Subject: Sorting machine for the end of our board test line

Hello,

We assemble circuit boards and test each one at the end of the line. An operator now sorts them by hand, and failed boards slip through. We need a machine after the tester that files good boards in one magazine and failed boards in another. We would buy 120 a year for our plants and customers. It should be mid-priced.

Boards are 60 to 220 mm wide, 100 to 300 long and 0.8 to 2.5 thick, with parts up to 25 mm above and 15 below. The outer 5 mm along both sides is free. The tester releases one every 12 s. A magazine change may hold it up for 40 s, and the machine should run ten minutes unattended even if every board passes. Never push a board with more than 50 N, and nothing touching it may hold a static charge.

Our magazines have a 355 x 320 mm base and are 400 high, with 5 mm slots at 10 mm pitch, the first 34 above the underside. Full ones weigh up to 45 kg. Please supply two with each machine. We also own some 563 high; these may need more handling.

The line runs 880 to 965 mm above the floor, its fixed rail toward the front aisle, with SMEMA 14-pin signals. We have 1.6 m along the line, 1.45 m across and 2.1 m of height. Routine service must be possible from the two side aisles with the tester in place. The machine may weigh 450 kg, and two people must be able to roll it.

There is a 230 V single-phase outlet on a 10 A circuit, and air at 4 to 6 bar. The room is at 15 to 35 °C. Opening a guard or pressing stop must halt all motion, and no load may drop when power fails. Board width should be set on the machine without tools.

Regards

## Design

**What the line asks for**

A full magazine weighs 45 kg; I design for 50 kg (490 N). At one board per 12 s, 33 slots last 6.6 min. Ten minutes unattended therefore needs a second empty magazine waiting on each side, and room to park a full one.

**Where everything goes**

1. *Move the board, not the magazines.* Both magazines could shift sideways to a fixed board line. With their lifts they would sweep 398 mm beyond a 1274 mm wide machine, or 1672 mm, and we have 1450. So a shuttle carries the board across.

2. *Empties above, full ones below.* Four lanes side by side take 4 x 340 mm plus two 225 mm towers, or 1810 mm. Stacking leaves two lanes at 400 mm pitch. Empties wait at 888 mm, full ones leave at 256 mm, and a lift joins the levels.

3. *Lift towers outside the lanes.* Back to back in the middle, they would put the lanes 790 mm apart, double the shuttle's way and hide the drives. Outside, each tower has a door to its own aisle.

4. *Both fixed magazine walls face front.* The shuttle's way is then 398 mm at every board width. With the NG magazine turned round it would vary by 160 mm between your narrowest and widest boards.

**Lifting 50 kg beside its guides**

5. *Guides.* I allow 30 kg for car and platform. The load hangs 302 mm from the screw that lifts it, and the bushes stand 152 mm apart: 785 N x 302 / 152 / 2 = 780 N per bush, rated 1570 N. Two 30 mm shafts span 953 mm. With a full magazine near mid-height they tilt about 0.0011 rad, or 0.5 mm at the far board edge. 20 mm shafts would give 2.4 mm, nearly all the play of a 2.5 mm board in a 5 mm slot.

6. *Drive.* A 20 x 5 ball screw turns 785 N into 0.62 N m, and the servo motor's brake holds 1.3 N m. A toothed belt on a pulley of 100 mm a turn would need 12.5 N m, hence a gearbox and a large brake.

7. *Arms.* Two 15 mm S235 arms reach through the tower wall. The magazine stands 26 mm off their middle, so one arm takes 426 N. As a full one rolls off, the arm at that end may briefly carry all 490 N and half of the 30 kg: 637 N, half of it at the outer rail. The weakest section is at the inner rail's counterbored screw: 319 N x 324 mm / 851 mm³ = 121 MPa, against a yield of 235 MPa.

**Handing magazines over**

8. *Chains for full magazines, belts for empty ones.* Lower lanes and platforms have 32 mm plastic chains on slide tape. 3 N m at a 26.5 mm pitch radius pulls 113 N, enough for friction up to 0.23 under 490 N. The upper flat belts pull 59 N, which suits a 150 N empty.

9. *Guiding and holding.* Lips 322 mm apart guide the 320 mm base. Air cylinders press the magazine against one side. The platform's top clamp has 200 mm of stroke and reaches both magazine heights. A spring-shut gate keeps a waiting magazine out of the lift bay, even without air.

**Carrying and inserting the board**

10. *Edge belts.* 3 mm antistatic belts support 2.5 to 3 mm of each edge. Two lead screws, joined by a belt and turned by one handwheel, move the rear rail.

11. *Pusher.* Belts cannot push a board home once it has left them. A finger lies 21 mm below the board, rises behind it along a cam slot, and ends 16 mm inside the magazine. Its 16 mm cylinder has its own 2 bar regulator: 201 mm² x 0.2 MPa = 40 N. At 6 bar it would push with 121 N.

12. *Jam sensor.* While it sees a board in the gap, neither shuttle nor that lane's lift moves.

**Power and stopping**

13. The 24 V loads add up to 14.2 A, or 341 W, from a 360 W supply. Stop button, both doors, lid and a safety edge under each platform lie in series on two channels. They cut the drives, motors and valves; the brakes fall in and the air is vented.

**Making 120 a year**

- *Frame:* S235 tube and plate, sawn or laser-cut, then welded. The head plates are screwed on through 9 mm holes for M8, so the shafts can be set parallel after welding.
- *Skins, decks, stand:* mostly 1.5 and 2 mm steel sheet, laser-cut, bent and powder coated. This volume does not justify press tools.
- *Conveyor rails:* one 6063 section serves all eight, with lip, chain shelf and T-slots. At 4.05 m a machine that is 486 m a year, enough for a die. Bearing seats and lead-ins are milled.
- *Board rails, shuttle plates, nut brackets:* 6061, cut from plate or block, then milled. Seats that must line up are bored in one set-up.
- *Shafts, rollers, pulleys:* turned.
- *Magazine guide panels:* 12 a machine, 1440 a year, injection moulded in antistatic PC. Three 11-slot panels make a wall, which keeps the mould small. Ribs are drafted 5° and cored from behind.
- *Stopper grips:* 240 a year, sintered in carbon-filled, antistatic PA12 without a mould.
- *Bought:* motors, ball screws, bushes, bearings, belts, chains, cylinders, valves, sensors, controls, feet, castors.

**Order of assembly**

1. Weld and coat the frame; fit feet and castors.
2. Fit shafts, car with ball screw, head plate and motor in each tower.
3. Build each platform and screw its arms to the car through the wall.
4. Build each lane with its cage, slide it in 32 mm high so that its gate clears the side panel, lower and screw it. Then lace the upper belts and fit their motors.
5. Hang the doors; fit the consoles.
6. Build the shuttle into its stand and screw the stand on.
7. Fit electrics, hoses, covers, hood and lid.
8. Level, and teach the slot heights.

**Check against the brief**

- *Space:* met. About 1440 x 1300 mm; 1788 mm high, about 1810 with a lift at the top, and 1895 with the feet out too. The bay hood must fit into the 205 mm left above that.
- *Mass and rolling:* a like machine weighs 320 kg, and this one is estimated at about 365 kg. Both are under 450; to be weighed. Eight 80 kg castors carry it once the feet are screwed right in. Rolling by two people is to be tested.
- *Board line:* met on a level floor, 880 to 965 mm; the foot threads still fill their plates at full height. At 880 mm the castors clear the floor by only 1 mm, so an uneven floor needs a slightly higher line.
- *Fixed rail and signals:* met, front rail fixed and 14-pin socket.
- *Board sizes:* width and length met, 50 to 250 mm wide and 80 to 330 long. Shorter boards would tip into the gap. Thickness is to be tested: boards enter only 0.5 mm above the slot's floor, and thin, wide ones sag.
- *Parts on boards:* 25 mm above is met, through a 35 mm opening. 15 mm below is met: the idlers, with their screw heads sunk in them, end 4.9 mm from each rail, inside the free 5 mm. Heads standing on the idlers would reach out to 7 mm and leave only 6 mm below the board. The magazine's lowest slot lacks 0.5 mm for such parts, so the controller skips it for these boards. At 50 mm of pitch, slots 2 to 32 still take seven.
- *12 s a board:* calculated at 8 s (belts 4.5, shuttle 2.2, pusher 1, lift 0.2); to be tested.
- *40 s change:* calculated at 27 s; to be tested.
- *Ten minutes unattended:* met for boards that fit the 10 mm pitch, 66 slots x 12 s = 13 min. Missed with the tallest parts: they need 50 mm of pitch, so 14 boards last 2.8 min. Your magazines hold no more: how long must such boards run unattended?
- *50 N:* met as a steady force, 40 N. The finger pushes near the fixed rail, so wide, short boards must be tested for skewing. The blow as it meets a board must be measured too.
- *Static:* to be measured, above all on the belt beds and stopper grips. These parts and the belt idlers are of antistatic plastic, as plain plastic could hold a charge.
- *400 mm magazines, two supplied:* met. In the lower lane their head clamps close on air and the base clamps alone hold them.
- *563 mm magazines:* accepted, but only in and out over the lower lane, with 14 mm of headroom and no automatic exchange.
- *45 kg:* lift met. Chain motors are estimated to need 2.6 to 2.9 of their 3 N m at 50 kg; this thin margin is to be tested. Taking a full magazine out is missed: it is too heavy to lift out by hand, so the lower lane's end stop must open onto a trolley. How the stop opens, and how the trolley docks at 256 to 341 mm above the floor, is to be worked out. With a 355 mm magazine on it, that takes 1.8 m along the line: may it stand beyond your 1.6 m during a change?
- *Supply:* met. The 24 V loads take 341 W, and raising both lifts at 250 mm/s takes 2 x 196 W: 733 W, or 3.2 A before losses, behind a 6 A breaker on your 10 A circuit. At 4 bar the clamps press with 80 N; to be tested.
- *15 to 35 °C:* to be tested.
- *Stopping and holding:* the circuit and brakes provide it; stopping is to be tested. The screwed hatches have no switch and need none: they open only with a tool, onto electrics and valves, and the shuttle runs above the deck over them. Without power the clamps no longer press, and a raised top pad, about 0.5 kg, may sink; this is to be tested, and if it sinks, a light spring must carry it. Guarding is missed: the lift bay is open above, so it needs a risk assessment. It must get a hood with a switch, over the masts' whole travel. From the mouth of an empty upper lane the platform is only 390 mm away, and an arm reaches 850 mm, so the lanes need guards with switches too. What carries the hood, and how the guards let magazines in and out, is to be worked out.
- *Service from the aisles:* met for routine work, through the doors and two 140 x 500 mm hatch openings. Changing the electrical mounting plate means rolling the machine out.
- *Width without tools:* met on the machine, but the full range takes 67 turns. The magazine's own wall needs a 2.5 mm key.
- *Price:* not costed.

**Open points**

The model below doesn't have these changes yet.

- *Needed before release:* bay hood and risk assessment, lane guards, trolley exit, your answers on tall boards and on room for the trolley, and every test and measurement named above.

design.py (build123d, millimetres) builds the pieces and their assembly, and ends with product, the parts list, where each made piece names the folder of its shop programs. Its other words: bodies: what moves as one, the first standing still; joins: how the copies of a body hold; joints: a tree, each at 0 in the pose drawn; stops: copies that meet at the end of a range; couples: gears, screws, belts and cables; followers: pushed along until they touch; order: each copy with the way it comes from, and how far; show: about six seconds of the product at work; carries: the load of its use; yearly: how many are made in a year; spec: the ratings, loads, sizes and flows of such a product; drives: what moves each axis; tools: tool points with their payload; harnesses: wires and cables with their ends, holds and runs, cut to length; tolerances: datums, sizes and fits that matter, by piece. Part 1 of 9:

FILE: design.py
"""OK/NG PCB magazine stocker: a board shuttle, two magazine lifts, and two lanes with an upper and a lower magazine station."""

import math
from collections import defaultdict, namedtuple
from functools import cache

from build123d import *


X, Y, Z = Vector(1, 0, 0), Vector(0, 1, 0), Vector(0, 0, 1)
BOTH = (-1, 1)


class Room(namedtuple("Room", "x0 x1 y0 y1 z0 z1")):
    """The box that a piece or a feature takes up in its module."""

    mid = property(lambda r: Vector(r.x0 + r.x1, r.y0 + r.y1, r.z0 + r.z1) / 2)
    size = property(lambda r: (abs(r.x1 - r.x0), abs(r.y1 - r.y0), abs(r.z1 - r.z0)))


# Like screws: they enter at points, go along way, clamp a thickness of grip, and lie sink deep in a counterbore; locked ones get thread lock.
Row = namedtuple("Row", "points way d length grip sink head locked", defaults=(0, "Cap", False))


def grid(xs, ys, zs):
    """All points with these coordinates; each is a number or several."""
    xs, ys, zs = ([v] if isinstance(v, (int, float)) else v for v in (xs, ys, zs))
    return [Vector(x, y, z) for x in xs for y in ys for z in zs]


def pair(half, middle=0):
    return (middle - half, middle + half)


def spaced(first, pitch, count):
    return [first + pitch * k for k in range(count)]


def circle(d, angles, x=0, y=0, z=0):
    return [Vector(x + d / 2 * math.cos(math.radians(a)), y + d / 2 * math.sin(math.radians(a)), z) for a in angles]


# ---- Main sizes. x = 0 is the towers' right side, y = 0 the front door; boards travel toward +x.
TOWER_W, TOWER_D, TOWER_H = 580, 225, 1355
DEPTH = 1274
TOWER_X, MID_Y = -TOWER_W / 2, DEPTH / 2
LANE_PITCH, LANE_HALF = 400, 170
LANE_Y = MID_Y - LANE_PITCH / 2  # middle of the front (OK) lane
LOWER_LEVEL, UPPER_LEVEL = 256, 888  # where magazines stand
BOARD_LEVEL, FOOT_RISE = 880, 85  # SMEMA board line with the feet screwed in; they raise it to 965
LIFT_LEVELS, OVERRUN = {"OK": 322, "NG": 302}, 4  # the platforms as they stand; their way past a station to the buffers
BOARD_W, BOARD_L, BOARD_T, BOARD_PLAY = 200, 240, 1.6, 1
BOARD_W_RANGE = (50, 250)
SKIN, SKIRT_Z, SEAM_Z, CORNER_R = 1.5, 60, 1125, 20

# ---- Screws and slots
PITCH = {3: 0.5, 4: 0.7, 5: 0.8, 6: 1, 8: 1.25, 10: 1.5, 12: 1.75, 16: 2}
CLEAR = {3: 3.4, 4: 4.5, 5: 5.5, 6: 6.6, 8: 9}
COUNTERBORE = {3: 6, 4: 8, 5: 9.5, 6: 11, 8: 14}
CAP_HEAD = {3: (5.5, 2.5), 4: (7, 3), 5: (8.5, 4), 6: (10, 5), 8: (13, 6)}  # across, key
BUTTON_HEAD = {3: (5.7, 1.65, 2), 4: (7.6, 2.2, 2.5), 5: (9.5, 2.75, 3)}  # across, high, key
HEXAGON_HEAD = {4: 7, 5: 8}  # across
SLOT_W, SLOT_LIP, SLOT_ROOM, SLOT_DEEP = 6.2, 1.8, 11, 7  # T-slot 6
PROFILE, PROFILE_CORE = 30, 5
SEAT_GRIP = 0.01  # a bored M7 seat is so much under its bearing
HOSE_D, HOSE_BORE = 4, 2.5
SLOT_BED = PROFILE / 2 - SLOT_DEEP + HOSE_D / 2 + 0.2  # a hose in a slot, from the profile's middle

# ---- Frame: welded steel
TUBE, TUBE_WALL = 30, 2
FOOT_PLATE = Room(-TOWER_W + SKIN, -SKIN, 37, TOWER_D - SKIN, 62, 72)
UPRIGHT = Room(-SKIN - TUBE, -SKIN, FOOT_PLATE.y0, FOOT_PLATE.y0 + TUBE, FOOT_PLATE.z1, 1160)
UPRIGHT_STEP = FOOT_PLATE.y1 - UPRIGHT.y1
LEDGE = Room(UPRIGHT.x0, UPRIGHT.x1, UPRIGHT.y1, UPRIGHT.y0 + UPRIGHT_STEP, 1015, 1025)
BASE_TUBE, BASE_WALL = Room(-SKIN - 40, -SKIN, FOOT_PLATE.y1, DEPTH - FOOT_PLATE.y1, SKIRT_Z, 140), 2.5
CROSS_TUBE = Room(-TOWER_W - BASE_TUBE.x0, BASE_TUBE.x0, *pair(20, MID_Y), BASE_TUBE.z1 - 40, BASE_TUBE.z1)
BAY_PAN = Room(FOOT_PLATE.x0 + 5, FOOT_PLATE.x1 - 5, TOWER_D, DEPTH - TOWER_D, BASE_TUBE.z1, BASE_TUBE.z1 + SKIN)
LANE_LUG = Room(-36, -8, LANE_Y - LANE_HALF - 6, LANE_Y - LANE_HALF, BAY_PAN.z1, 216)
STAY_POST = Room(-178, -158, *pair(10, MID_Y), BAY_PAN.z1, 900)
STAY_TAB = Room(6, 12, *pair(26, MID_Y), 525, 565)
STAY_BAR = Room(STAY_POST.x1, STAY_TAB.x0, *pair(4, MID_Y), STAY_TAB.z0, STAY_TAB.z1)
STAY_STEP = STAY_POST.z1 - STAY_TAB.z1  # to the upper bar
FOOT_D, FOOT_NECK, FOOT_STEM, LEG_STEM = 60, 46, 16, 12
FOOT_THREAD, LEG_THREAD = 35 + FOOT_RISE, 65 + FOOT_RISE  # fully raised they still fill their plates
TOWER_FEET = grid(pair(248, TOWER_X), 56, 0)
CASTOR_H, CASTOR_D, CASTOR_TRAIL, CASTOR_STEM, CASTOR_SWIVEL = 61, 50, 22, 10, -65
TOWER_CASTORS = grid(pair(266, TOWER_X), 150, FOOT_PLATE.z0)

# ---- Tower skin
SIDE_PANEL = Room(-SKIN, 0, 34, TOWER_D, SKIRT_Z, SEAM_Z)
WING_Y, WING_Z = 262, 897  # the side panel reaches on into the lift bay
WING_HOLES = grid(0, 248, (616, 701, 789, 886))
CABLE_HOLES = ((109, 160, 28), (162, 160, 20))  # y, z, diameter
INNER_WALL = Room(FOOT_PLATE.x0, FOOT_PLATE.x1, FOOT_PLATE.y1, TOWER_D, FOOT_PLATE.z0, SEAM_Z)
ARM_SLOT_XS, ARM_SLOT_Z = (145, 202), (115, 1045)  # from the lift's middle: for an arm and the cables beside it
DOOR = Room(-TOWER_W, 0, 0, 32, SKIRT_Z, SEAM_Z - 3)
VENT_ZS, VENT_H, VENT_L, VENT_WRAP = spaced(143, 32.5, 5), 7, 72, 21
PIVOT, PIVOT_D, PIVOT_SEAT, PIVOT_LUG_T = Vector(-8, 24, 0), 6, 5, 6  # concealed pivots
PIVOT_ZS, DOOR_RIB_T, DOOR_SWING = (FOOT_PLATE.z1, 1098), 3, 97
LATCH, LATCH_W, LATCH_H, LATCH_DROP = Vector(-524, 0, 680), 36, 115, 37  # spindle; the plate's middle lies below it
LATCH_REACH = UPRIGHT.y1  # door face to cam
ROOF = [(SKIN, 1294), (155, TOWER_H - SKIN), (TOWER_D - SKIN, TOWER_H - SKIN), (TOWER_D - SKIN, SEAM_Z)]  # its underside
ROOF_ANGLE = math.degrees(math.atan2(ROOF[1][1] - ROOF[0][1], ROOF[1][0] - ROOF[0][0]))
DESK = Pos(0, *ROOF[0]) * Rot(ROOF_ANGLE, 0, 0) * Pos(0, 0, SKIN)
SCREEN_AT, SCREEN_SIZE, SCREEN_CUTOUT = DESK * Pos(TOWER_X + 5, 88), (214, 146), (192, 130)
START_AT, STOP_AT, LAMP_AT = DESK * Pos(-113, 82), Pos(-122, 190, TOWER_H), Pos(-523, 190, TOWER_H)
BUTTON_HOLE, LAMP_H = 22.3, 428
CONSOLE_SCREWS = Row(grid(0, spaced(UPRIGHT.mid.Y, UPRIGHT_STEP, 2), 1144), -X, 4, 8, SKIN, 0, "Button")
LATCH_SCREWS = Row(grid(0, (-25, -85), -SKIN), Z, 4, 6, SKIN, 0, "Button", True)  # from the latch
SCREEN_SCREWS = Row(grid(pair(102), pair(45), -SKIN), Z, 3, 6, SKIN, 0, "Button")  # from the screen
LAMP_SCREWS = Row(circle(50, (30, 150, 270), z=-SKIN), Z, 4, 8, SKIN, 0, "Button")  # from the lamp

# ---- Lift: x from its middle, y as in the machine
LIFT_X, SHAFT_XS, SHAFT_Y, SHAFT_D, SPIGOT_D, SPIGOT_L = -246, pair(125), 140, 30, 16, 9
HEAD_PLATE = Room(FOOT_PLATE.x0 + 5 - LIFT_X, FOOT_PLATE.x1 - 5 - LIFT_X, 90, 180, LEDGE.z1, LEDGE.z1 + 10)
SCREW_Y, SCREW_D, SCREW_LEAD, JOURNAL_D, SUPPORT_PILOT = 135, 20, 5, 15, 40  # ball screw 20 x 5 in FK15 and FF15 supports
SCREW_Z0, SCREW_Z1 = FOOT_PLATE.z1 + 5, HEAD_PLATE.z1 - 19
SUPPORT_HOLES = (45, 135, 225, 315)
BUFFER_GRIP = 0.7  # a buffer's bore is so much under its shaft
STOOL, STOOL_T, STOOL_FOOT = Room(*pair(48), *pair(35, SCREW_Y), HEAD_PLATE.z1, HEAD_PLATE.z1 + 86), 4, 28
SERVO_PILOT, SERVO_CIRCLE = 50, 70  # 60 mm servo flange
CAR_PLATE = Room(*pair(200), 170, 182, -109, 121)
BUSH_ZS, BUSH_HOLES = (-70, 82), 58
NUT_BRACKET, BALL_NUT_D, BALL_NUT_HOLES = Room(*pair(35), 105, CAR_PLATE.y0, -20, 20), 36, (0, 45, 135, 180, 225, 315)
ARM_X, ARM_T, ARM_ROOT = 189, 15, 130
RAIL_FACE = LANE_Y - LANE_HALF  # the platform's side toward its tower
FINGER_ROOM = 25  # between what passes within reach
MAST_X, MAST = 169, Room(*pair(15), TOWER_D + FINGER_ROOM, TOWER_D + FINGER_ROOM + 25, -79, 625)
MAST_STEP, MAST_BEVEL = MAST._replace(y0=RAIL_FACE, z1=24), (8, 3)  # it sits on the rail's lip; lead-ins for the magazine
SAFETY_EDGE = Room(*pair(10), MAST.y0, LANE_Y + LANE_HALF, CAR_PLATE.z0 - 20, CAR_PLATE.z0)  # under the arm that passes the lower lane
ARM_WELLS = [pair(35, LIFT_X - ARM_X), (LIFT_X + ARM_X - 35, BASE_TUBE.x0)]  # the bay pan is open under the arms
YOKE_T, YOKE_NOSE, TOP_STROKE, TOP_GUIDE_XS = 10, 60, 200, pair(42)
TOP_PAD = Room(*pair(140), *pair(15, LANE_Y), 587, 597)
SHAFT_WASHER_T = 4
SHAFT_FOOT_SCREWS = Row(grid(SHAFT_XS, SHAFT_Y, FOOT_PLATE.z0 - SHAFT_WASHER_T), Z, 8, 20, SHAFT_WASHER_T + 1)
SHAFT_HEAD_SCREWS = Row(grid(SHAFT_XS, SHAFT_Y, HEAD_PLATE.z1 + SHAFT_WASHER_T), -Z, 8, 20, SHAFT_WASHER_T + 1)
LEDGE_HOLE_YS = pair(25, LEDGE.mid.Y)
HEAD_SCREWS = Row(grid(pair(LEDGE.mid.X - TOWER_X, TOWER_X - LIFT_X), LEDGE_HOLE_YS, HEAD_PLATE.z1), -Z, 8, 20, 10)
FREE_SCREWS = Row(circle(50, SUPPORT_HOLES, 0, SCREW_Y, FOOT_PLATE.z1 + 9), -Z, 5, 16, 9)
FIXED_SCREWS = Row(circle(50, SUPPORT_HOLES, 0, SCREW_Y, HEAD_PLATE.z1 + 15), -Z, 5, 25, 15)
STOOL_SCREWS = Row(grid(pair(STOOL.x1 + 18), pair(22, SCREW_Y), STOOL.z0 + STOOL_T), -Z, 6, 12, STOOL_T)
SERVO_SCREWS = Row(circle(SERVO_CIRCLE, SUPPORT_HOLES, 0, SCREW_Y, STOOL.z1 + 7.5), -Z, 5, 12, 7.5)
COUPLING_SCREWS = Row(grid(10.5, -15, (5.5, 29.5)), Y, 3, 12, 15.75, 11)  # from the coupling
BUSH_SCREWS = Row([p for c in grid(SHAFT_XS, 0, BUSH_ZS) for p in grid(pair(BUSH_HOLES / 2, c.X), CAR_PLATE.y1, pair(BUSH_HOLES / 2, c.Z))], -Y, 8, 25, 12)
BRACKET_SCREWS = Row(grid(pair(28), CAR_PLATE.y1, pair(11)), -Y, 6, 25, 12)
BALL_NUT_SCREWS = Row(circle(47, BALL_NUT_HOLES, 0, SCREW_Y, NUT_BRACKET.z0 - 10), Z, 6, 20, 10)
ARM_SCREWS = Row(grid(0, CAR_PLATE.y0, spaced(CAR_PLATE.z0 + 15, 50, 3)), Y, 8, 25, 12)  # from the arm's middle
PLATFORM_SCREWS = Row(grid(0, pair(LANE_HALF - 8, LANE_Y), CAR_PLATE.z0), Z, 6, 35, 30, 7)
MAST_FOOT_SCREWS = Row(grid(0, MAST.y0, MAST.z0 + 11), Y, 5, 20, RAIL_FACE - MAST.y0, 7)
MAST_HEAD_SCREWS = Row(grid(0, MAST.mid.Y, MAST.z1 + YOKE_T), -Z, 6, 25, YOKE_T)

# ---- Chain conveyors (lower lane and lift platform): x from the driven end, y from the middle, z from the chain's top
LOWER_X, LOWER_L, PLATFORM_L = -36, 604, 408
RAIL_T, RAIL_LIP, RAIL_Z0, RAIL_Z1, RAIL_SLOT_ZS = 16, 9, -79, 24, (-54, -4)
LIP_FLARE = (20, 3)  # the lead-in where a magazine comes on: long, deep
CHAIN_Y, CHAIN_W, CHAIN_T, CHAIN_PITCH, SHELF_T, SHELF_END, WEAR_T = 136, 32, 8, 12.7, 4, 62, 1
AXLE_END, AXLE_Z, AXLE_D, SPROCKET_TEETH = 32, -30, 14, 13
AXLE_BEARING = (12, 28, 8)  # 6001
AXLE_FLAT, SPROCKET_PIN_Z, SPROCKET_PIN_D = Room(AXLE_D / 2 - 0.5, AXLE_D, -5, 5, 60, 76), 21, 4  # for the drive sprocket's set screw; the pin from the conveyor sprocket's middle
CHAIN_LINKS, CHAIN_SLACK = {"Lower": 97, "Platform": 66}, 0.6
IDLER_XS = {kind: AXLE_END + ((links - SPROCKET_TEETH) * CHAIN_PITCH - CHAIN_SLACK) / 2 for kind, links in CHAIN_LINKS.items()}
IDLER_JOURNAL, IDLER_SEAT, CHAIN_TAKE_UP = 12, 6, (-1, 6.5)  # the idler axle stands still, and slides half a pitch in the rails
JACK_DIMPLE = 4  # a take-up screw's tip stands so deep in what it pushes on
CHAIN_JACKS = Row(grid(60 - JACK_DIMPLE, pair(80), AXLE_Z), -X, 5, 60, 0, 0, "Hexagon", True)  # from that face
DECK_HALF, DECK_Z = 118, -4
BAR_T, LOWER_BAR_XS, PLATFORM_BAR_XS = 12, (166, 517), (166, 320)
BAR_TIE_YS, RAIL_PASS = (105, 36), Vector(PLATFORM_BAR_XS[0] + BAR_T, -LANE_HALF, -38)  # for the chain motor's cable
INNER_TIE_X, OUTER_TIE_X, RAIL_WEB_Z = 120, 295, sum(RAIL_SLOT_ZS) / 2  # cable ties on the platform's rails
PAN_Z, PAN_T, PAN_PLAY, PAN_RIB = RAIL_Z0 + 2, 3, 0.3, 6  # a guard pan slides into a groove between two ribs of each rail
PULLEY_TEETH, BELT_PITCH, BELT_W, BELT_T, PULLEY_MID = 20, 5, 9, 1.7, 14.5  # HTD 5M; the belt's middle from the hub's end
PULLEY_R = PULLEY_TEETH * BELT_PITCH / (2 * math.pi) - 0.57
DRIVE_PITCH, DRIVE_TEETH, DRIVE_LINKS, DRIVE_TOOTH_W = 6.35, 16, 36, 2.8  # ANSI 25 chain from the motor to the axle
DRIVE_PITCH_R = DRIVE_PITCH / 2 / math.sin(math.pi / DRIVE_TEETH)
DRIVE_TIP_R, DRIVE_CENTRES = DRIVE_PITCH_R + 1.6, (DRIVE_LINKS - DRIVE_TEETH) * DRIVE_PITCH / 2
GEARMOTOR_X, GEARMOTOR_SIDE, GEARMOTOR_DROP, GEARMOTOR_HOLES, PULLEY_Y = AXLE_END + DRIVE_CENTRES, 60, 10, 49.5, -63
GEARMOTOR_LEAD = Vector(GEARMOTOR_X + (GEARMOTOR_SIDE - 1) / 2, 40, AXLE_Z - GEARMOTOR_DROP)
MOTOR_PLATE = Room(GEARMOTOR_X - 34, LOWER_BAR_XS[0] - BAR_T / 2, -60, -55, -73, DECK_Z - SKIN)
END_T, END_Z0, END_NOTCH = 2, -90, (120, 150, -68)  # the notch: from, to, top
PIN_Z, PIN_XS, PIN_HOLE = 9, (80, 200), 9  # side clamps; x as in the machine
CLAMP_SIDE, CLAMP_L, CLAMP_STROKE, CLAMP_HOLES, CLAMP_ROD = 29, 28.5, 10, 20, 4
GEARMOTOR_SCREWS = Row(grid(pair(GEARMOTOR_HOLES / 2, GEARMOTOR_X), MOTOR_PLATE.y0, pair(GEARMOTOR_HOLES / 2, AXLE_Z - GEARMOTOR_DROP)), Y, 4, 12, 5)
BAR_SCREWS = Row(grid(0, -LANE_HALF, AXLE_Z), Y, 6, 20, RAIL_T, 6.5)  # from the bar's middle
END_SCREWS = Row(grid(END_T, pair(LANE_HALF - 4.5), 12) + grid(END_T, pair(LANE_HALF - 8), -66), -X, 4, 8, END_T, 0, "Button", True)  # from the rail's end
STOP_PLATE_SCREWS = END_SCREWS._replace(points=grid(END_T, pair(LANE_HALF - 8), (-18, -66)))  # on the platform they lie below the flared lips
SPOT_D, SPOT_L, SPOT_HEAD = 6, 8, 8
SEATED_EYE = Vector(24, -LANE_HALF, 10)  # from the platform's stop: it sees the magazine's base arrive
CLAMP_SCREWS = Row(grid(pair(CLAMP_HOLES / 2), -CLAMP_L, CLAMP_HOLES / 2), Y, 3, 30, CLAMP_L, 1.5)  # from the cylinder's face
EYE_RISE, EYE_CRANK, EYE_PLATE_T = 49, 17, 2  # a magazine sensor from its bracket's screw
EYE_FOOT_SCREWS = Row(grid(0, EYE_PLATE_T, 0), -Y, 5, 8, EYE_PLATE_T, 0, "Button", True)
EYE_SCREWS = Row(grid(EYE_CRANK, -8, pair(12.5, EYE_RISE)), Y, 3, 8, 8, 3)

# ---- Lane: x and z as in the machine, y from the lane's middle
POST_XS, POST_Y, POST_Z0, POST_Z1 = (27, 244), LANE_HALF + PROFILE / 2, LOWER_LEVEL + RAIL_Z0, 1326
POST_FACE, POST_SINK = -LANE_HALF - PROFILE, 16
TOP_BEAM = Room(-10, 15, *pair(LANE_HALF), POST_Z1 - 30, POST_Z1)
UPPER_BELT_Y, UPPER_BELT_W, UPPER_BELT_T, ROLLER_D, ROLLER_XS = 140, 25, 1.5, 20, (-18, 280)
ROLLER_Z, ROLLER_BEARING = UPPER_LEVEL - UPPER_BELT_T - ROLLER_D / 2, (10, 19, 5)  # 6800
SIDE_GUIDE, GUIDE_NOSE = Room(LOWER_X, 347, -LANE_HALF, 8 - LANE_HALF, 862, 927), (300, 885, 897)  # bevel's start; nose's bottom, top
GUIDE_FLARE = (30, 5)  # the nose's lead-in: long, deep
BELT_TAKE_UP = (-3, 2)  # the idler shaft's way in the side guides
BELT_JACKS = Row(grid(JACK_DIMPLE - 50, pair(90), ROLLER_Z), X, 4, 50, 0, 0, "Hexagon", True)  # from the shelf beam's face
GATE, GATE_L, GATE_STROKE, GATE_D = Vector(-18, -LANE_HALF, UPPER_LEVEL + PIN_Z), 33.5, 15, 8  # a rod that bars the way to the lift
GATE_SCREWS = Row(grid(pair(CLAMP_HOLES / 2), SIDE_GUIDE.size[1], CLAMP_HOLES / 2), -Y, 4, 12, SIDE_GUIDE.size[1], 4.5)  # from the cylinder's face
GAP_EYE = Vector(-29, -LANE_HALF, 920)  # in each lane's front guide: it sees the fixed wall of a magazine that stands over the lift's edge
HEAD_GUIDE = Room(POST_XS[0] - 15, POST_XS[1] + 33, *SIDE_GUIDE[2:4], TOP_BEAM.z0 - 20, TOP_BEAM.z0)  # what the head clamps press the magazine on
HEAD_GUIDE_SCREWS = Row(grid(9, HEAD_GUIDE.mid.Y, TOP_BEAM.z1), -Z, 4, 40, TOP_BEAM.size[2])  # from a post
SHELF = Room(ROLLER_XS[0] + 13, 346, *pair(161.5), ROLLER_Z + ROLLER_D / 2 - 3, ROLLER_Z + ROLLER_D / 2)
SHELF_BEAM = Room(*pair(10), *pair(LANE_HALF), SHELF.z0 - 50, SHELF.z0)
HEAD_TOE = SHELF_BEAM._replace(y0=LANE_HALF - RAIL_LIP, z0=SHELF_BEAM.z0 - 25, z1=SHELF_BEAM.z0)  # the lower head clamps press a standard 563 rack on it
TOE_FLARE = (7, 3)
LEG = Room(*pair(PROFILE), POST_FACE, -LANE_HALF, 108, 273)  # x from the leg's middle
LEG_X, LEG_PLATE_T = 540, 10
RAIL_SEAT = Room(*pair(25), -LANE_HALF, 6 - LANE_HALF, LEG.z0, POST_Z0)
CASTOR_BRACKET, CASTOR_BRACKET_T, CASTOR_SOLE = Room(505, LOWER_X + LOWER_L, *pair(60), FOOT_PLATE.z0, POST_Z0), 3, 36
LANE_CASTOR = Vector(538, 0, CASTOR_BRACKET.z0)
CASTOR_WING = RAIL_SEAT.y1 + 1  # the bracket's flanges reach out under both rails
POST_CLAMP_ZS, POST_CLAMP_X, POST_CLAMP_Y = (853, 1274), 35, -LANE_HALF - 8  # the cylinder's face, from the post's middle
CLAMP_BRACKET, CLAMP_BRACKET_T = Room(PROFILE / 2 - POST_CLAMP_X, 17, -20, 3, -17, 50), 3  # from the cylinder's face
CLAMP_PAD = Room(*pair(14), CLAMP_ROD, CLAMP_ROD + 10, -45, 8)  # it meets the magazine with 4 of its stroke to spare
STRIPS = {"Lower slot strip": (190, 570), "Upper slot strip": (972, 210), "Side slot strip": (190, 710), "Grey slot strip": (190, 610)}  # start, length
LOWER_EYE_X, UPPER_EYE = 54, Vector(272, 0, 900)  # screws of the stations' sensors
REGULATOR_AT = Vector(324, -LANE_HALF - 39, 236)  # on top of its bracket
POST_RAIL_SCREWS = Row(grid(0, POST_FACE, spaced(POST_Z0 + 11, 50, 2)), Y, 5, 25, PROFILE, POST_SINK)
POST_GUIDE_SCREWS = Row(grid(0, POST_FACE, 905), Y, 5, 20, PROFILE, POST_SINK)
TOP_BEAM_SCREWS = Row(grid(0, POST_FACE, pair(7, TOP_BEAM.mid.Z)), Y, 5, 25, PROFILE, POST_SINK)
SHELF_BEAM_SCREWS = Row(grid(0, POST_FACE, SHELF_BEAM.z0 + 14), Y, 5, 25, PROFILE, POST_SINK)
MAST_RAIL_SCREWS = MAST_FOOT_SCREWS._replace(points=grid(0, MAST.y0, RAIL_SLOT_ZS[1]), length=16)
SHELF_SCREWS = Row(grid(0, pair(60), SHELF.z1), -Z, 4, 10, 3, 0, "Button", True)
WORM_HOLES, WORM_T, WORM_HALF, WORM_OUT = grid((-12, 21), pair(15), 0), 21, 19, 14  # the upper belts' motor; its shaft is shorter than the gap to its neighbour
WORM_SCREWS = Row([Vector(ROLLER_XS[1] + p.X, SIDE_GUIDE.y1, ROLLER_Z + p.Y) for p in WORM_HOLES[1::2]], -Y, 3, 10, SIDE_GUIDE.size[1], 3.5, locked=True)  # from inside the lane, over the belt
LEG_SCREWS = POST_RAIL_SCREWS._replace(points=[p + X * x for p, x in zip(POST_RAIL_SCREWS.points, pair(PROFILE / 2))])
LEG_PLATE_SCREWS = Row(grid(pair(PROFILE / 2), -POST_Y, LEG.z0 - LEG_PLATE_T), Z, 6, 16, LEG_PLATE_T, 6)
RAIL_SEAT_SCREWS = Row(grid(pair(PROFILE / 2), RAIL_SEAT.y1, 122), -Y, 5, 12, 6)
CLAMP_BRACKET_SCREWS = Row(grid(CLAMP_BRACKET.x0 + CLAMP_BRACKET_T, -POST_Y - POST_CLAMP_Y, (27, 41)), -X, 5, 8, CLAMP_BRACKET_T)
REGULATOR_SCREWS = Row(grid(pair(7), 37, LOWER_LEVEL + RAIL_SLOT_ZS[1] - REGULATOR_AT.Z), Y, 5, 8, 2, 0, "Button", True)
LUG_SCREWS = Row(grid(LANE_LUG.mid.X, -LANE_HALF - 6, LOWER_LEVEL + RAIL_SLOT_ZS[0]), Y, 5, 12, 6, head="Hexagon")
TIE_L = POST_XS[0] - PROFILE / 2
TIE_SCREWS = Row(grid(-SKIN, LANE_Y - POST_Y, (424, 856)), X, 5, 20, SKIN + TIE_L)  # y as in the machine
STAY_SCREWS = Row(grid(STAY_TAB.x0, pair(PROFILE / 2, MID_Y), STAY_TAB.mid.Z), X, 5, 12, 6)

# ---- Magazine, from the middle of its underside: 355 x 320 base, slots 5 x 3.5 at 10, first slot and fixed wall at 34
MAG_L, MAG_W, MAG_H, MAG_BASE, MAG_SKIRT, MAG_T, MAG_X = 355, 320, 400, 17, 13, 1.2, 165
MAG_DATUM, MAG_PITCH, MAG_SLOT_W, MAG_SLOT_DEEP, PANEL_SLOTS, PANELS, PANEL_GAP = 34, 10, 5, 3.5, 11, 3, 0.3
WALL_Y = MAG_DATUM - MAG_W / 2  # bottom of the fixed wall's slots
FIRST_SLOT_LEVEL = BOARD_LEVEL + 2 - MAG_DATUM  # the platform's level at which the lowest slot takes a board
RIDE_R = 500000
MAG_RIDE = math.degrees((UPPER_LEVEL - FIRST_SLOT_LEVEL) / RIDE_R)
MAG_SHIFT = LANE_HALF - RAIL_LIP - MAG_W / 2  # the side clamp sets a magazine so far toward the machine's middle
WALL_FLARE = (10, 2)  # the slots' mouths open sideways: long, deep
GUIDE_PANEL = Room(*pair(175), WALL_Y - 3, WALL_Y + MAG_SLOT_DEEP, MAG_DATUM - MAG_PITCH / 2, MAG_DATUM + MAG_PITCH * (PANEL_SLOTS - 0.5))
WALL_FRAME, WALL_BAR, WALL_TAB_XS, WALL_TAB_Y = Room(*pair(115), GUIDE_PANEL.y0 - 2, GUIDE_PANEL.y0, 35, 358), 36, pair(107), GUIDE_PANEL.y0 - 12
CLIP_XS, CLIP_W, CLIP_H = (-72, 122), 14, 42
RIB_NOSE, RIB_TIP, RIB_ROOT_R, RIB_CORE, RIB_PAD = 10, 2.8, 0.75, 2, 3.5
PILLAR, PILLAR_X, PILLAR_Y = 22, 161, 144
STOPPER_GRIP = Room(169.5, MAG_L / 2, GUIDE_PANEL.y0 - 2.5, WALL_Y + 22, 0, 65)  # it fits over the wall's end, beyond the longest board
STOPPER, STOPPER_D, STOPPER_ZS = Vector(STOPPER_GRIP.mid.X, WALL_Y + 10), 4, (MAG_BASE + 5, 310)
RUNNER = Room(*pair(MAG_L / 2), 126, MAG_W / 2 - 2.5, 0, MAG_BASE - MAG_T)
RUNNER_GAPS = [Room(*pair(8, x), RUNNER.y0, RUNNER.y1, RUNNER.z1 - 4, RUNNER.z1) for x in WALL_TAB_XS]  # room for the walls' screws
RUNNER_SLOTS, RUNNER_SLOT_W = [grid(x, (RUNNER.y0, -WALL_TAB_Y), 0) for x in WALL_TAB_XS], 5  # a key reaches those screws at every width
PILLAR_FOOT_SCREWS = Row(grid(pair(PILLAR_X), pair(PILLAR_Y), 0), Z, 5, 20, MAG_BASE, 7, locked=True)
PILLAR_HEAD_SCREWS = Row(grid(pair(PILLAR_X), pair(PILLAR_Y), MAG_H), -Z, 5, 12, MAG_T, 0, "Button", True)
WALL_FOOT_SCREWS = Row(grid(WALL_TAB_XS, WALL_TAB_Y, MAG_BASE - MAG_T), Z, 4, 12, MAG_T + 2, 0, "Button")
WALL_HEAD_SCREWS = Row(grid(WALL_TAB_XS, WALL_TAB_Y, MAG_H), -Z, 4, 12, MAG_T + 2, 0, "Button")
CLIP_SCREWS = Row(grid(CLIP_XS, WALL_FRAME.y0, GUIDE_PANEL.z0 + 6 * MAG_PITCH), Y, 3, 6, 2, 0, "Button")

# ---- Shuttle stand, behind the front tower
STAND, STAND_T, STAND_FLANGE = Room(-860, -TOWER_W, 266, 1264, SKIRT_Z, 1053), 2, 22
STAND_CORNER = 36  # its rear corner is bevelled for the rear door's swing
STAND_FLOOR = Room(STAND.x0 + STAND_T, STAND.x1 - STAND_T, STAND.y0 + STAND_T, STAND.y1 - STAND_T, FOOT_PLATE.z0, FOOT_PLATE.z0 + 4)
STAND_DECK = STAND_FLOOR._replace(z0=680, z1=683)
HOOD_LEDGE = Room(*pair(100, STAND.mid.X), STAND_FLOOR.y0, STAND_FLOOR.y0 + 16, STAND.z1 - 5, STAND.z1)
STAND_SHIM = Room(STAND.x1, FOOT_PLATE.x0, *pair(285, MID_Y), 85, 115)
STAND_FEET, STAND_CASTORS = grid(STAND.x0 + 40, pair(455, STAND.mid.Y), 0), grid(STAND.x0 + 60, pair(320, STAND.mid.Y), STAND_FLOOR.z0)
STAND_TIE = WING_HOLES[-1] + X * (SKIN - TOWER_W)  # the stand's head is screwed to each tower's wing
STAND_LUG = Room(STAND.x1 - 8, STAND.x1, 2 * STAND_TIE.Y - STAND.y0, STAND.y0, *pair(15, STAND_TIE.Z))
STAND_TIE_SCREWS = [Row([STAND_TIE], -X, 6, 12, SKIN), Row([STAND_TIE + Y * 2 * (MID_Y - STAND_TIE.Y)], -X, 6, 12, SKIN + STAND_T)]
EXIT_WINDOW = Room(STAND.x1 - STAND_T, STAND.x1, 290, 990, BOARD_LEVEL - 96, BOARD_LEVEL + 56)
HOOD_NOSE = Room(STAND.x1, -480, STAND.y0, 1040, EXIT_WINDOW.z1, STAND.z1)  # it covers the rails' ends, and stays 26 from the platforms
ENTRY_WINDOW = Room(STAND.x0 - STAND_T, STAND.x0, 300, 575, BOARD_LEVEL - 22, BOARD_LEVEL + 35)
LID = Room(*pair(116, STAND.mid.X - 5), STAND.y0 + 24, STAND.y1 - 24, STAND.z1 + STAND_T, STAND.z1 + STAND_T + 5)
LID_LAP, LID_SWING, LID_HINGES = 12, 90, [Pos(p) * Rot(0, 0, -90) for p in grid(LID.x1 + 4, pair(250, LID.mid.Y), LID.z1 + 4)]
SERVICE_COVER = Room(STAND.x0 - SKIN, STAND.x0, STAND.y0 + 2, STAND.y1 - 2, SKIRT_Z, STAND_DECK.z0)
HATCH, HATCH_LAP, HATCH_VENT_L = Room(*pair(84), -4, 0, 116, 644), 14, 100  # x from its middle, y from the wall
HATCHES = Pos(-738, STAND.y0), Pos(-770, STAND.y1) * Rot(0, 0, 180)  # toward both aisles, so that the machine is serviced in the line
HATCH_VENTS = [grid(pair(HATCH_VENT_L / 2), HATCH.y1, z) for edge, way in ((HATCH.z0, 1), (HATCH.z1, -1)) for z in spaced(edge + way * 30, way * 18, 5)]
HATCH_SCREWS = Row(grid(pair(HATCH.x1 - HATCH_LAP / 2), HATCH.y0, pair(170, HATCH.mid.Z)), Y, 4, 8, HATCH.size[1], 0, "Button")
FLANGE_YS = (STAND.y0 + 14, STAND.y1 - 14)
STAND_SCREWS = Row(grid(STAND_FLOOR.x1, pair(270, MID_Y), STAND_SHIM.mid.Z), X, 6, 12, STAND_T + SKIN)
COVER_SCREWS = Row(grid(SERVICE_COVER.x0, FLANGE_YS, spaced(100, 275, 3)), X, 4, 8, SKIN, 0, "Button")
HOOD_SIDE_SCREWS = Row(grid(STAND.x0 - STAND_T, FLANGE_YS, 710), X, 4, 8, STAND_T, 0, "Button")
HOOD_TOP_SCREWS = Row(grid(pair(85, STAND.mid.X), HOOD_LEDGE.mid.Y, LID.z0), -Z, 4, 8, STAND_T, 0, "Button")
HINGE_HOOD_SCREWS = Row(grid(pair(12), 14, 0), -Z, 4, 12, 9, 0, "Button")  # from the hinge's axis
HINGE_LID_SCREWS = Row(grid(pair(12), -22, 0), -Z, 4, 16, 9, 0, "Button")
HINGE_STRIP = Room(*pair(5, LID_HINGES[0].position.X + HINGE_LID_SCREWS.points[0].Y), *pair(270, LID.mid.Y), LID.z0 - 8, LID.z0)
KNOB_SCREWS = Row(grid(LID.x0 + 35, LID.y0 + 170, LID.z0), Z, 4, 12, 5, 0, "Button")

# ---- Shuttle, as it stands at the OK lane
EDGE_Y = LANE_Y + MAG_SHIFT + WALL_Y  # the fixed rail's guiding face, in line with the clamped magazine's fixed wall
RAIL_GAP, BOARD_RAIL_T, SHUTTLE_OVERRUN = BOARD_W + BOARD_PLAY, 10, 3
NG_TRAVERSE = LANE_PITCH - 2 * MAG_SHIFT  # the same at every width: both magazines have their fixed wall to the front
TRAVERSE = NG_TRAVERSE + SHUTTLE_OVERRUN
WAY_XS, WAY_Z, WAY_D, WAY_SEAT, WAY_BUSH_YS, WAY_BUSH_HOLES = (-815, -629), 730, 20, 15, (353, 580), 40
WAY_BLOCK = Room(*pair(25), STAND_DECK.y0 + STAND_FLANGE, STAND_DECK.y0 + STAND_FLANGE + 25, STAND_DECK.z1, 745)
WAY_MID = (sum(WAY_BUSH_YS) + NG_TRAVERSE) / 2  # the carriage's bushes meet a buffer just past each lane
SHUTTLE_X, TRAY_T = sum(WAY_XS) / 2, 10
TRAY = Room(*pair(125, SHUTTLE_X), EDGE_Y - BOARD_RAIL_T, 610, WAY_Z + 21, WAY_Z + 21 + TRAY_T)
TRAVERSE_PULLEY_YS, TRAVERSE_PULLEY_Z = (330, 1130), STAND_DECK.z1 + 1
BELT_DOG = Room(SHUTTLE_X + PULLEY_R, SHUTTLE_X + PULLEY_R + 15, 430, 480, STAND_DECK.z1 + 3, TRAY.z0)
BELT_GROOVE = Room(BELT_DOG.x0, BELT_DOG.x0 + BELT_T, BELT_DOG.y0, BELT_DOG.y1, *pair(BELT_W / 2 + 0.5, TRAVERSE_PULLEY_Z + PULLEY_MID))
BELT_CLAMP = Room(BELT_DOG.x0 - 5, BELT_DOG.x0, BELT_DOG.y0, BELT_DOG.y1, BELT_DOG.z0, BELT_DOG.z0 + 25)
TOOTH_GAP_W, TOOTH_GAP_DEEP = 3.4, 2.2  # for HTD 5M teeth, from end to end of the clamp
TOOTH_GAPS = [Room(BELT_CLAMP.x1 - TOOTH_GAP_DEEP, BELT_CLAMP.x1, *pair(TOOTH_GAP_W / 2, y), *BELT_CLAMP[4:]) for y in range(BELT_CLAMP.y0, BELT_CLAMP.y1 + 1, BELT_PITCH)]
BOARD_RAIL, ENTRY_FLARE = Room(-856, -458, TRAY.y0, EDGE_Y, BOARD_LEVEL - 26, BOARD_LEVEL + 6), (20, 3)  # the lead-in for boards: long, deep
BACK_PLATE = Room(TRAY.x0, TRAY.x1, TRAY.y1 - 10, TRAY.y1, TRAY.z1, 852)
EDGE_BELT_W, EDGE_BELT_T, IDLER_R, DRIVE_R, HEX_Z, HEX_AF = 3, 1, 10, 18, 825, 10
DRIVE_BEARING = (17, 26, 5)  # 6803
IDLER_SINK = 2.2  # the idlers' screws are seated so deep in the rails, and their heads sunk so deep in the idlers
END_IDLER_Z = BOARD_LEVEL - EDGE_BELT_T - IDLER_R
IDLERS = grid((BOARD_RAIL.x0 + 11, BOARD_RAIL.x1 - 11), 0, END_IDLER_Z) + grid(pair(DRIVE_R + EDGE_BELT_T + IDLER_R, SHUTTLE_X), 0, END_IDLER_Z - 2 * IDLER_R - EDGE_BELT_T)
BELT_BED = Room(*pair(175, BOARD_RAIL.mid.X), EDGE_Y, EDGE_Y + 3, BOARD_LEVEL - 13, BOARD_LEVEL - EDGE_BELT_T)
WIDTH_Z, WIDTH_ROD_XS, WIDTH_SCREW_XS, WIDTH_D, WIDTH_BUSH_D, WIDTH_LEAD = 783, pair(107, SHUTTLE_X), pair(67.5, SHUTTLE_X), 12, 21, 3
WIDTH_BUSH_L, COLLAR_D, COLLAR_BORE = 30, 20, 11.9
NARROW_COLLAR_L, WIDE_COLLAR_L = BOARD_W_RANGE[0] + BOARD_PLAY, BACK_PLATE.y0 - EDGE_Y - BOARD_W_RANGE[1] - BOARD_PLAY - WIDTH_BUSH_L
HANDWHEEL_FLUTES = (circle(68, range(0, 360, 45), z=8), 14)  # centres, diameter
PUSH_Y, PUSH_Z, PUSH_STROKE, PUSH_BLOCK_W = EDGE_Y + 20, BOARD_LEVEL - 38, 125, 25
PUSH_BEAM = Room(-812, -460, PUSH_Y - 10, PUSH_Y + 20, BOARD_LEVEL - 78, BOARD_LEVEL - 66)  # the hexagon shaft passes between it and the cylinder
PUSH_POST_XS = pair(38, SHUTTLE_X)
PUSH_BRACKET = Room(-667, -655, PUSH_Y - 11, PUSH_Y + 11, PUSH_BEAM.z1, PUSH_Z + 13)
PUSH_NOSE = Vector(PUSH_BRACKET.x0, PUSH_Y, PUSH_Z)
PUSH_RAIL_X, PUSH_RAIL_L, PUSH_RAIL_PITCH = -550, 180, 20
FINGER_PIVOT, FINGER_T, FINGER_SWING = Vector(-605, PUSH_Y + PUSH_BLOCK_W / 2, BOARD_LEVEL - 35), 4, 30
FINGER_NOSE, FINGER_TAIL, CAM_RAMP = 46, (-30, -14), 40  # from the pivot, finger raised
PUSH_BLOCK = Room(FINGER_PIVOT.X - 32, FINGER_PIVOT.X + 10, *pair(PUSH_BLOCK_W / 2, PUSH_Y), PUSH_BEAM.z1 + 10, BOARD_LEVEL - 28)
CAM_PLATE = Room(-650, -500, PUSH_BEAM.y1, PUSH_BEAM.y1 + 3, PUSH_BEAM.z0, BOARD_LEVEL - 22)
WAY_BLOCK_SCREWS = Row(grid(pair(16), WAY_BLOCK.mid.Y, STAND_DECK.z0), Z, 6, 16, 3)
WAY_BUSH_SCREWS = Row([p for c in grid(WAY_XS, WAY_BUSH_YS, 0) for p in grid(pair(WAY_BUSH_HOLES / 2, c.X), pair(WAY_BUSH_HOLES / 2, c.Y), TRAY.z1)], -Z, 6, 12, TRAY_T, 6.5, locked=True)
TRAVERSE_MOTOR_SCREWS = Row(grid(pair(23.57, SHUTTLE_X), pair(23.57, TRAVERSE_PULLEY_YS[1]), STAND_DECK.z0 - 5), Z, 4, 8, 5)  # NEMA 23
BELT_MOTOR_SCREWS = Row(grid(pair(15.5, SHUTTLE_X), BACK_PLATE.y0, pair(15.5, HEX_Z)), Y, 3, 10, 10, 4)  # NEMA 17
DOG_SCREWS = Row(grid(BELT_DOG.mid.X, pair(15, BELT_DOG.mid.Y), TRAY.z1), -Z, 5, 12, TRAY_T, 6)
BELT_CLAMP_SCREWS = Row(grid(BELT_CLAMP.x0, pair(15, BELT_DOG.mid.Y), pair(8.5, BELT_CLAMP.mid.Z)), X, 3, 12, BELT_CLAMP.size[0])
FIXED_RAIL_SCREWS = Row(grid(pair(50, SHUTTLE_X), BOARD_RAIL.mid.Y, TRAY.z0), Z, 5, 20, TRAY_T)
BACK_PLATE_SCREWS = Row(grid(pair(50, SHUTTLE_X), BACK_PLATE.mid.Y, TRAY.z0), Z, 5, 20, TRAY_T)
BED_SCREWS = Row(grid(spaced(BELT_BED.mid.X - 150, 150, 3), BELT_BED.y1, BELT_BED.mid.Z), -Y, 3, 10, 3, 0, "Button")
WIDTH_NUT_SCREWS = Row(grid(WIDTH_SCREW_XS, EDGE_Y + RAIL_GAP + 15, pair(13, WIDTH_Z)), -Y, 4, 12, 5)
PUSH_POST_FOOT_SCREWS = Row(grid(PUSH_POST_XS, PUSH_Y, TRAY.z0), Z, 6, 20, TRAY_T)
PUSH_POST_HEAD_SCREWS = Row(grid(PUSH_POST_XS, PUSH_Y, PUSH_BEAM.z1), -Z, 6, 16, 12, 6.5)
PUSH_BRACKET_SCREWS = Row(grid(PUSH_BRACKET.mid.X, pair(5, PUSH_Y), PUSH_BEAM.z0), Z, 4, 20, 12)
PUSH_RAIL_SCREWS = Row(grid(spaced(PUSH_RAIL_X - 80, PUSH_RAIL_PITCH, 9), PUSH_Y, PUSH_BEAM.z1 + 6.5), -Z, 3, 8, 6.5, 3.5)
PUSH_BLOCK_SCREWS = Row(grid(pair(8, FINGER_PIVOT.X - 14), pair(7.5, PUSH_Y), PUSH_BLOCK.z1), -Z, 3, 30, 28, 0.5)
CAM_SCREWS = Row(grid(pair(45, CAM_PLATE.mid.X - 10), CAM_PLATE.y1, PUSH_BEAM.mid.Z), -Y, 4, 10, 3, 0, "Button", True)

# ---- Electrics in the stand: x along the plate, y up, z out of it
PANEL_MIDDLE = 94  # from the plate's middle to between the lanes
PANEL_AT = Plane((STAND_FLOOR.x1 - 14, MID_Y + PANEL_MIDDLE, 440), x_dir=-Y, z_dir=-X).location
PANEL = Room(*pair(365), *pair(230), -2, 0)
PANEL_SCREWS = Row(grid(pair(352), pair(175), 0), -Z, 6, 12, 2)
PANEL_TONGUE = Room(-155, 340, -300, PANEL.y0, *PANEL[4:])  # for the sensors' terminals
DUCT_YS, DUCT_L, DUCT_W, DUCT_H, DUCT_SLOT_PITCH, TERMINAL_Z = (-200, -12, 200), 680, 30, 60, 20, 28
DUCT_SCREWS = Row(grid(pair(220), 0, 1.5), -Z, 4, 6, 1.5, 0, "Button")
DIN_LENGTHS, DIN_H = {"DIN rail": 480, "Short DIN rail": 240}, 7.5
DIN_DEVICES = {  # width, height, depth
    "Circuit breaker": (36, 85, 70),
    "Contactor": (45, 77, 86),
    "Line filter": (40, 85, 84),
    "Power supply": (63, 125, 114),
    "Circuit protector": (42, 90, 75),
    "Earth terminal row": (21, 68, 42),
    "Safety relay": (45, 99, 114),
    "Motor relay bank": (72, 80, 66),
    "PLC": (110, 100, 75),
    "IO module": (70, 100, 75),
    "Terminal row": (66, 48, 42),
    "Sensor terminal row": (156, 48, 54),
}
DIN_RAILS = [  # the rail, its middle, and by their use its devices with their places
    ("Short DIN rail", Vector(-222, 110), {"breaker": ("Circuit breaker", -322), "first contactor": ("Contactor", -280), "second contactor": ("Contactor", -234), "filter": ("Line filter", -191), "supply": ("Power supply", -138)}),
    ("Short DIN rail", Vector(74, 110), {"protector": ("Circuit protector", -20), "shuttle row": ("Sensor terminal row", PANEL_MIDDLE), "earth row": ("Earth terminal row", 183)}),
    ("DIN rail", Vector(0, -110), {"safety relay": ("Safety relay", -200), "NG relays": ("Motor relay bank", -138), "PLC": ("PLC", -45), "NG module": ("IO module", 46), "OK module": ("IO module", 117), "OK relays": ("Motor relay bank", 192)}),
    ("DIN rail", Vector(PANEL_MIDDLE, -270), {"NG row": ("Sensor terminal row", PANEL_MIDDLE - 158), "valve row": ("Terminal row", PANEL_MIDDLE), "OK row": ("Sensor terminal row", PANEL_MIDDLE + 158)}),
]
AMPLIFIERS, AMPLIFIER_EAR = {"Servo drive": (45, 160, 150), "Stepper driver": (34, 118, 76)}, 11  # width, height, depth
AXIS_AMPLIFIERS = {"OK lift": ("Servo drive", Vector(280, 100)), "NG lift": ("Servo drive", Vector(-73, 100)), "traverse": ("Stepper driver", Vector(-300, -100)), "board belts": ("Stepper driver", Vector(220, 100))}
CARD_AT, CARD_SIZE, CARD_T, CARD_HOLES, CARD_RISE = Vector(295, -110, 0), (80, 90), 1.6, grid(pair(35), pair(40), 0), 10  # the interface board
CARD_TERMINALS = {"J1": (Vector(5, 39, 0), Y), "J2": (Vector(34, 0, 0), X)}  # to the controller, to the line
CARD_SCREWS = Row([p + Z * CARD_T for p in CARD_HOLES], -Z, 3, 6, CARD_T, 0, "Button")
MAIN_SWITCH, MAINS_GLAND, GLAND_D, CORD_D = Vector(-658, STAND.y1, 600), Vector(-658, STAND.y1, 370), 16, 6.3
LINE_SOCKET, LINE_SOCKET_HOLE = Vector(-630, STAND.y0, 330), 27.5  # SMEMA: 14-pin circular plastic connector, shell 17
LINE_SOCKET_SCREWS = Row(grid(pair(14.3, LINE_SOCKET.X), STAND.y0 - 3, pair(14.3, LINE_SOCKET.Z)), Y, 3, 6, 3, 0, "Button")
SUPPLY_STUD, PLATE_STUD = Vector(-630, STAND_FLOOR.y1, 545), Vector(-624, 1128, STAND_DECK.z0)  # the supply's earth, and the mounting plate's
BOND_STUDS = Vector(-640, 1055, STAND_FLOOR.z1), Vector(-556, 1030, BAY_PAN.z1)  # from the stand to the frame

# ---- Sensors, interlocks and earthing
LIFT_SENSOR, SHUTTLE_SENSOR, SENSOR_PITCH, SENSOR_GAP = (12, 65), (8, 30), 1, 1  # thread, length
LIFT_SENSOR_ZS = {"low": LOWER_LEVEL - OVERRUN / 2 + NUT_BRACKET.z0, "high": UPPER_LEVEL + OVERRUN / 2 + NUT_BRACKET.z1}  # they see the nut bracket; a lift homes on its low one
HOME_SENSOR = Vector(BELT_DOG.mid.X, BELT_DOG.mid.Y, BELT_DOG.z0 - SENSOR_GAP)  # it sees the belt dog 25 before the lane; the shuttle stops in 13
SHUTTLE_SENSORS = {"home": HOME_SENSOR, "limit": HOME_SENSOR + Y * NG_TRAVERSE}
BOARD_SENSORS = dict(zip(("in", "out"), grid((-803, -488), PUSH_Y + 14, PUSH_BEAM.z0)))  # they look up at the board, clear of belts and pusher
JAM_SENSOR, JAM_TILT, JAM_SEAT_D = Vector(-467, PUSH_Y + 13, PUSH_BEAM.z0 + 1.5), 9, 10  # it leans out, and meets the board line in the gap between rails and magazine
JAM_WAY = Z.rotate(Axis.Y, JAM_TILT)
REED_BACK = 29  # a reed switch stands so far behind the cylinder's nose when the rod is out
GUARD, GUARD_GAP = (36, 26, 13), 4  # a guard switch or its magnet; between their long edges
GUARD_SCREWS = Row(grid(pair(11), 0, GUARD[2]), -Z, 3, 12, GUARD[2], 3.5)

LID_GUARD, LID_MAGNET = Vector(STAND.x0 + 17, LID.y0 + 70, STAND.z1), Vector(STAND.x0 + 48, LID.y0 + 70, LID.z0)
DECK_PASS, DECK_PASS_D = Vector(STAND.x0 + 14, STAND_DECK.y0 + 10, STAND_DECK.z0), 12  # for the lead of the lid's interlock
DOOR_STUD, FRAME_STUD = Vector(-45, SKIN, 560), Vector(UPRIGHT.x0, UPRIGHT.mid.Y, 400)
CONSOLE_STUD, HEAD_STUD = Vector(-SKIN, 130, 1200), Vector(UPRIGHT.mid.X, UPRIGHT.y1, 1070)
COVER_STUD = Vector(STAND.x0, 548, 505)
STUD_D, STUD_FLANGE, LUG_T = 5, 0.8, 1
NIPPLE_WAY, BALL_NUT_FLANGE = circle(2, [-22.5])[0], 58
NIPPLE_SEAT = NIPPLE_WAY * (BALL_NUT_FLANGE / 2) - Z * 5

# ---- Air. Each station has a line that clamps and one that opens; each line branches to the station's four cylinders
CONDUIT_D, CONDUIT_WALL, CONDUIT_OUT, CONDUIT_Z = 40, 2, 111, 90  # a cable tube under each platform, so far outside its lane's middle
CONDUITS, CONDUIT_L = grid(2, pair(LANE_PITCH / 2 + CONDUIT_OUT, MID_Y), CONDUIT_Z), 594
BRANCH_X, BRANCH_DROP, BRANCH_L, BRANCH_PITCH, BRANCH_UP = sum(PIN_XS) / 2, 40, 50, 10, 17  # below the station's level
BRANCH_T, BRANCH_EAR = 12, Vector(20, 0, 19)
BRANCH_SCREWS = Row([BRANCH_EAR + Vector(BRANCH_X, -LANE_HALF - 2 * BRANCH_T, -BRANCH_DROP)], Y, 3, 30, 2 * BRANCH_T)  # z from the station's level
VALVES, VALVE_PITCH, VALVE_COUNT = Room(-830, -770, *pair(75, MID_Y), STAND_FLOOR.z1, STAND_FLOOR.z1 + 30), 10.5, 11
VALVE_YS, VALVE_PORT_ZS = spaced(MID_Y - VALVE_PITCH * (VALVE_COUNT - 1) / 2, VALVE_PITCH, VALVE_COUNT), pair(6, VALVES.mid.Z)
VALVE_INLET = Vector(VALVES.x1, VALVES.y0 + 10, VALVES.mid.Z)
DUMP_VALVE = Room(VALVES.x0 + 20, VALVES.x1 - 2, VALVES.y0, VALVES.y0 + 16, VALVES.z1, VALVES.z1 + 28)  # over the inlet
VALVE_SCREWS = Row(grid(VALVES.x0 + 12, pair(66, MID_Y), VALVES.z1), -Z, 4, 35, 30)
REDUCER = Room(-850, -830, 480, 530, STAND_FLOOR.z1, STAND_FLOOR.z1 + 20)  # holds the pusher to 2 bar
REDUCER_SCREWS = Row([Vector(REDUCER.mid.X + 6 * s, REDUCER.mid.Y + 18 * s, REDUCER.z1) for s in BOTH], -Z, 3, 25, 20)
ELBOW_OUT, ELBOW_DOWN = 21, 9  # a round cylinder's flow controls, from its axis

# ---- Ways for cables. From the stand they cross the bay's corner into each tower
PASS_D, STAND_PASS, WALL_PASS = 50, Vector(STAND.x1, 308, 175), Vector(-505, TOWER_D, 175)  # in front; alike at the rear
LIFT_LINK, LIFT_BEND, LIFT_STRAIGHTS = (19, 41), 60, 780  # drag chain: a link's height and width; both straight runs together
LIFT_CHAIN_END, LIFT_CHAIN_FOOT = Vector(-157, 64, 65), 190  # on the car; the fixed end's height
CHAIN_LUG = 6  # a chain's fixed link reaches so far back
CHAIN_HEAD_L, CHAIN_HEAD_T, CHAIN_HEAD_FOOT = 20, 3, 13  # the bracket at its moving end
CAR_PASS = Vector(LIFT_CHAIN_END.X, CAR_PLATE.y0, 6)
CHAIN_CARRIER = Room(*pair(4, LIFT_CHAIN_END.X - LIFT_LINK[0] / 2 - 4), 44, CAR_PLATE.y0, 35, 95)
CHAIN_POST = Room(*pair(TUBE / 2, LIFT_CHAIN_END.X + 2 * LIFT_BEND + (LIFT_LINK[0] + TUBE) / 2), *pair(TUBE / 2, LIFT_CHAIN_END.Y), FOOT_PLATE.z1, PIVOT_ZS[1])
LIFT_CHAIN_AT = Plane((LIFT_CHAIN_END.X + 2 * LIFT_BEND, LIFT_CHAIN_END.Y, LIFT_CHAIN_FOOT), x_dir=Z, z_dir=-X).location
LIFT_CHAIN_HEAD = Plane(LIFT_CHAIN_END, x_dir=Z, z_dir=X).location
CARRIER_SCREWS = Row(grid(CHAIN_CARRIER.mid.X, CAR_PLATE.y1, pair(18, CHAIN_CARRIER.mid.Z)), -Y, 4, 20, 12)
LIFT_SENSORS = {word: Vector(CHAIN_POST.mid.X, NUT_BRACKET.y0 - SENSOR_GAP, z) for word, z in LIFT_SENSOR_ZS.items()}
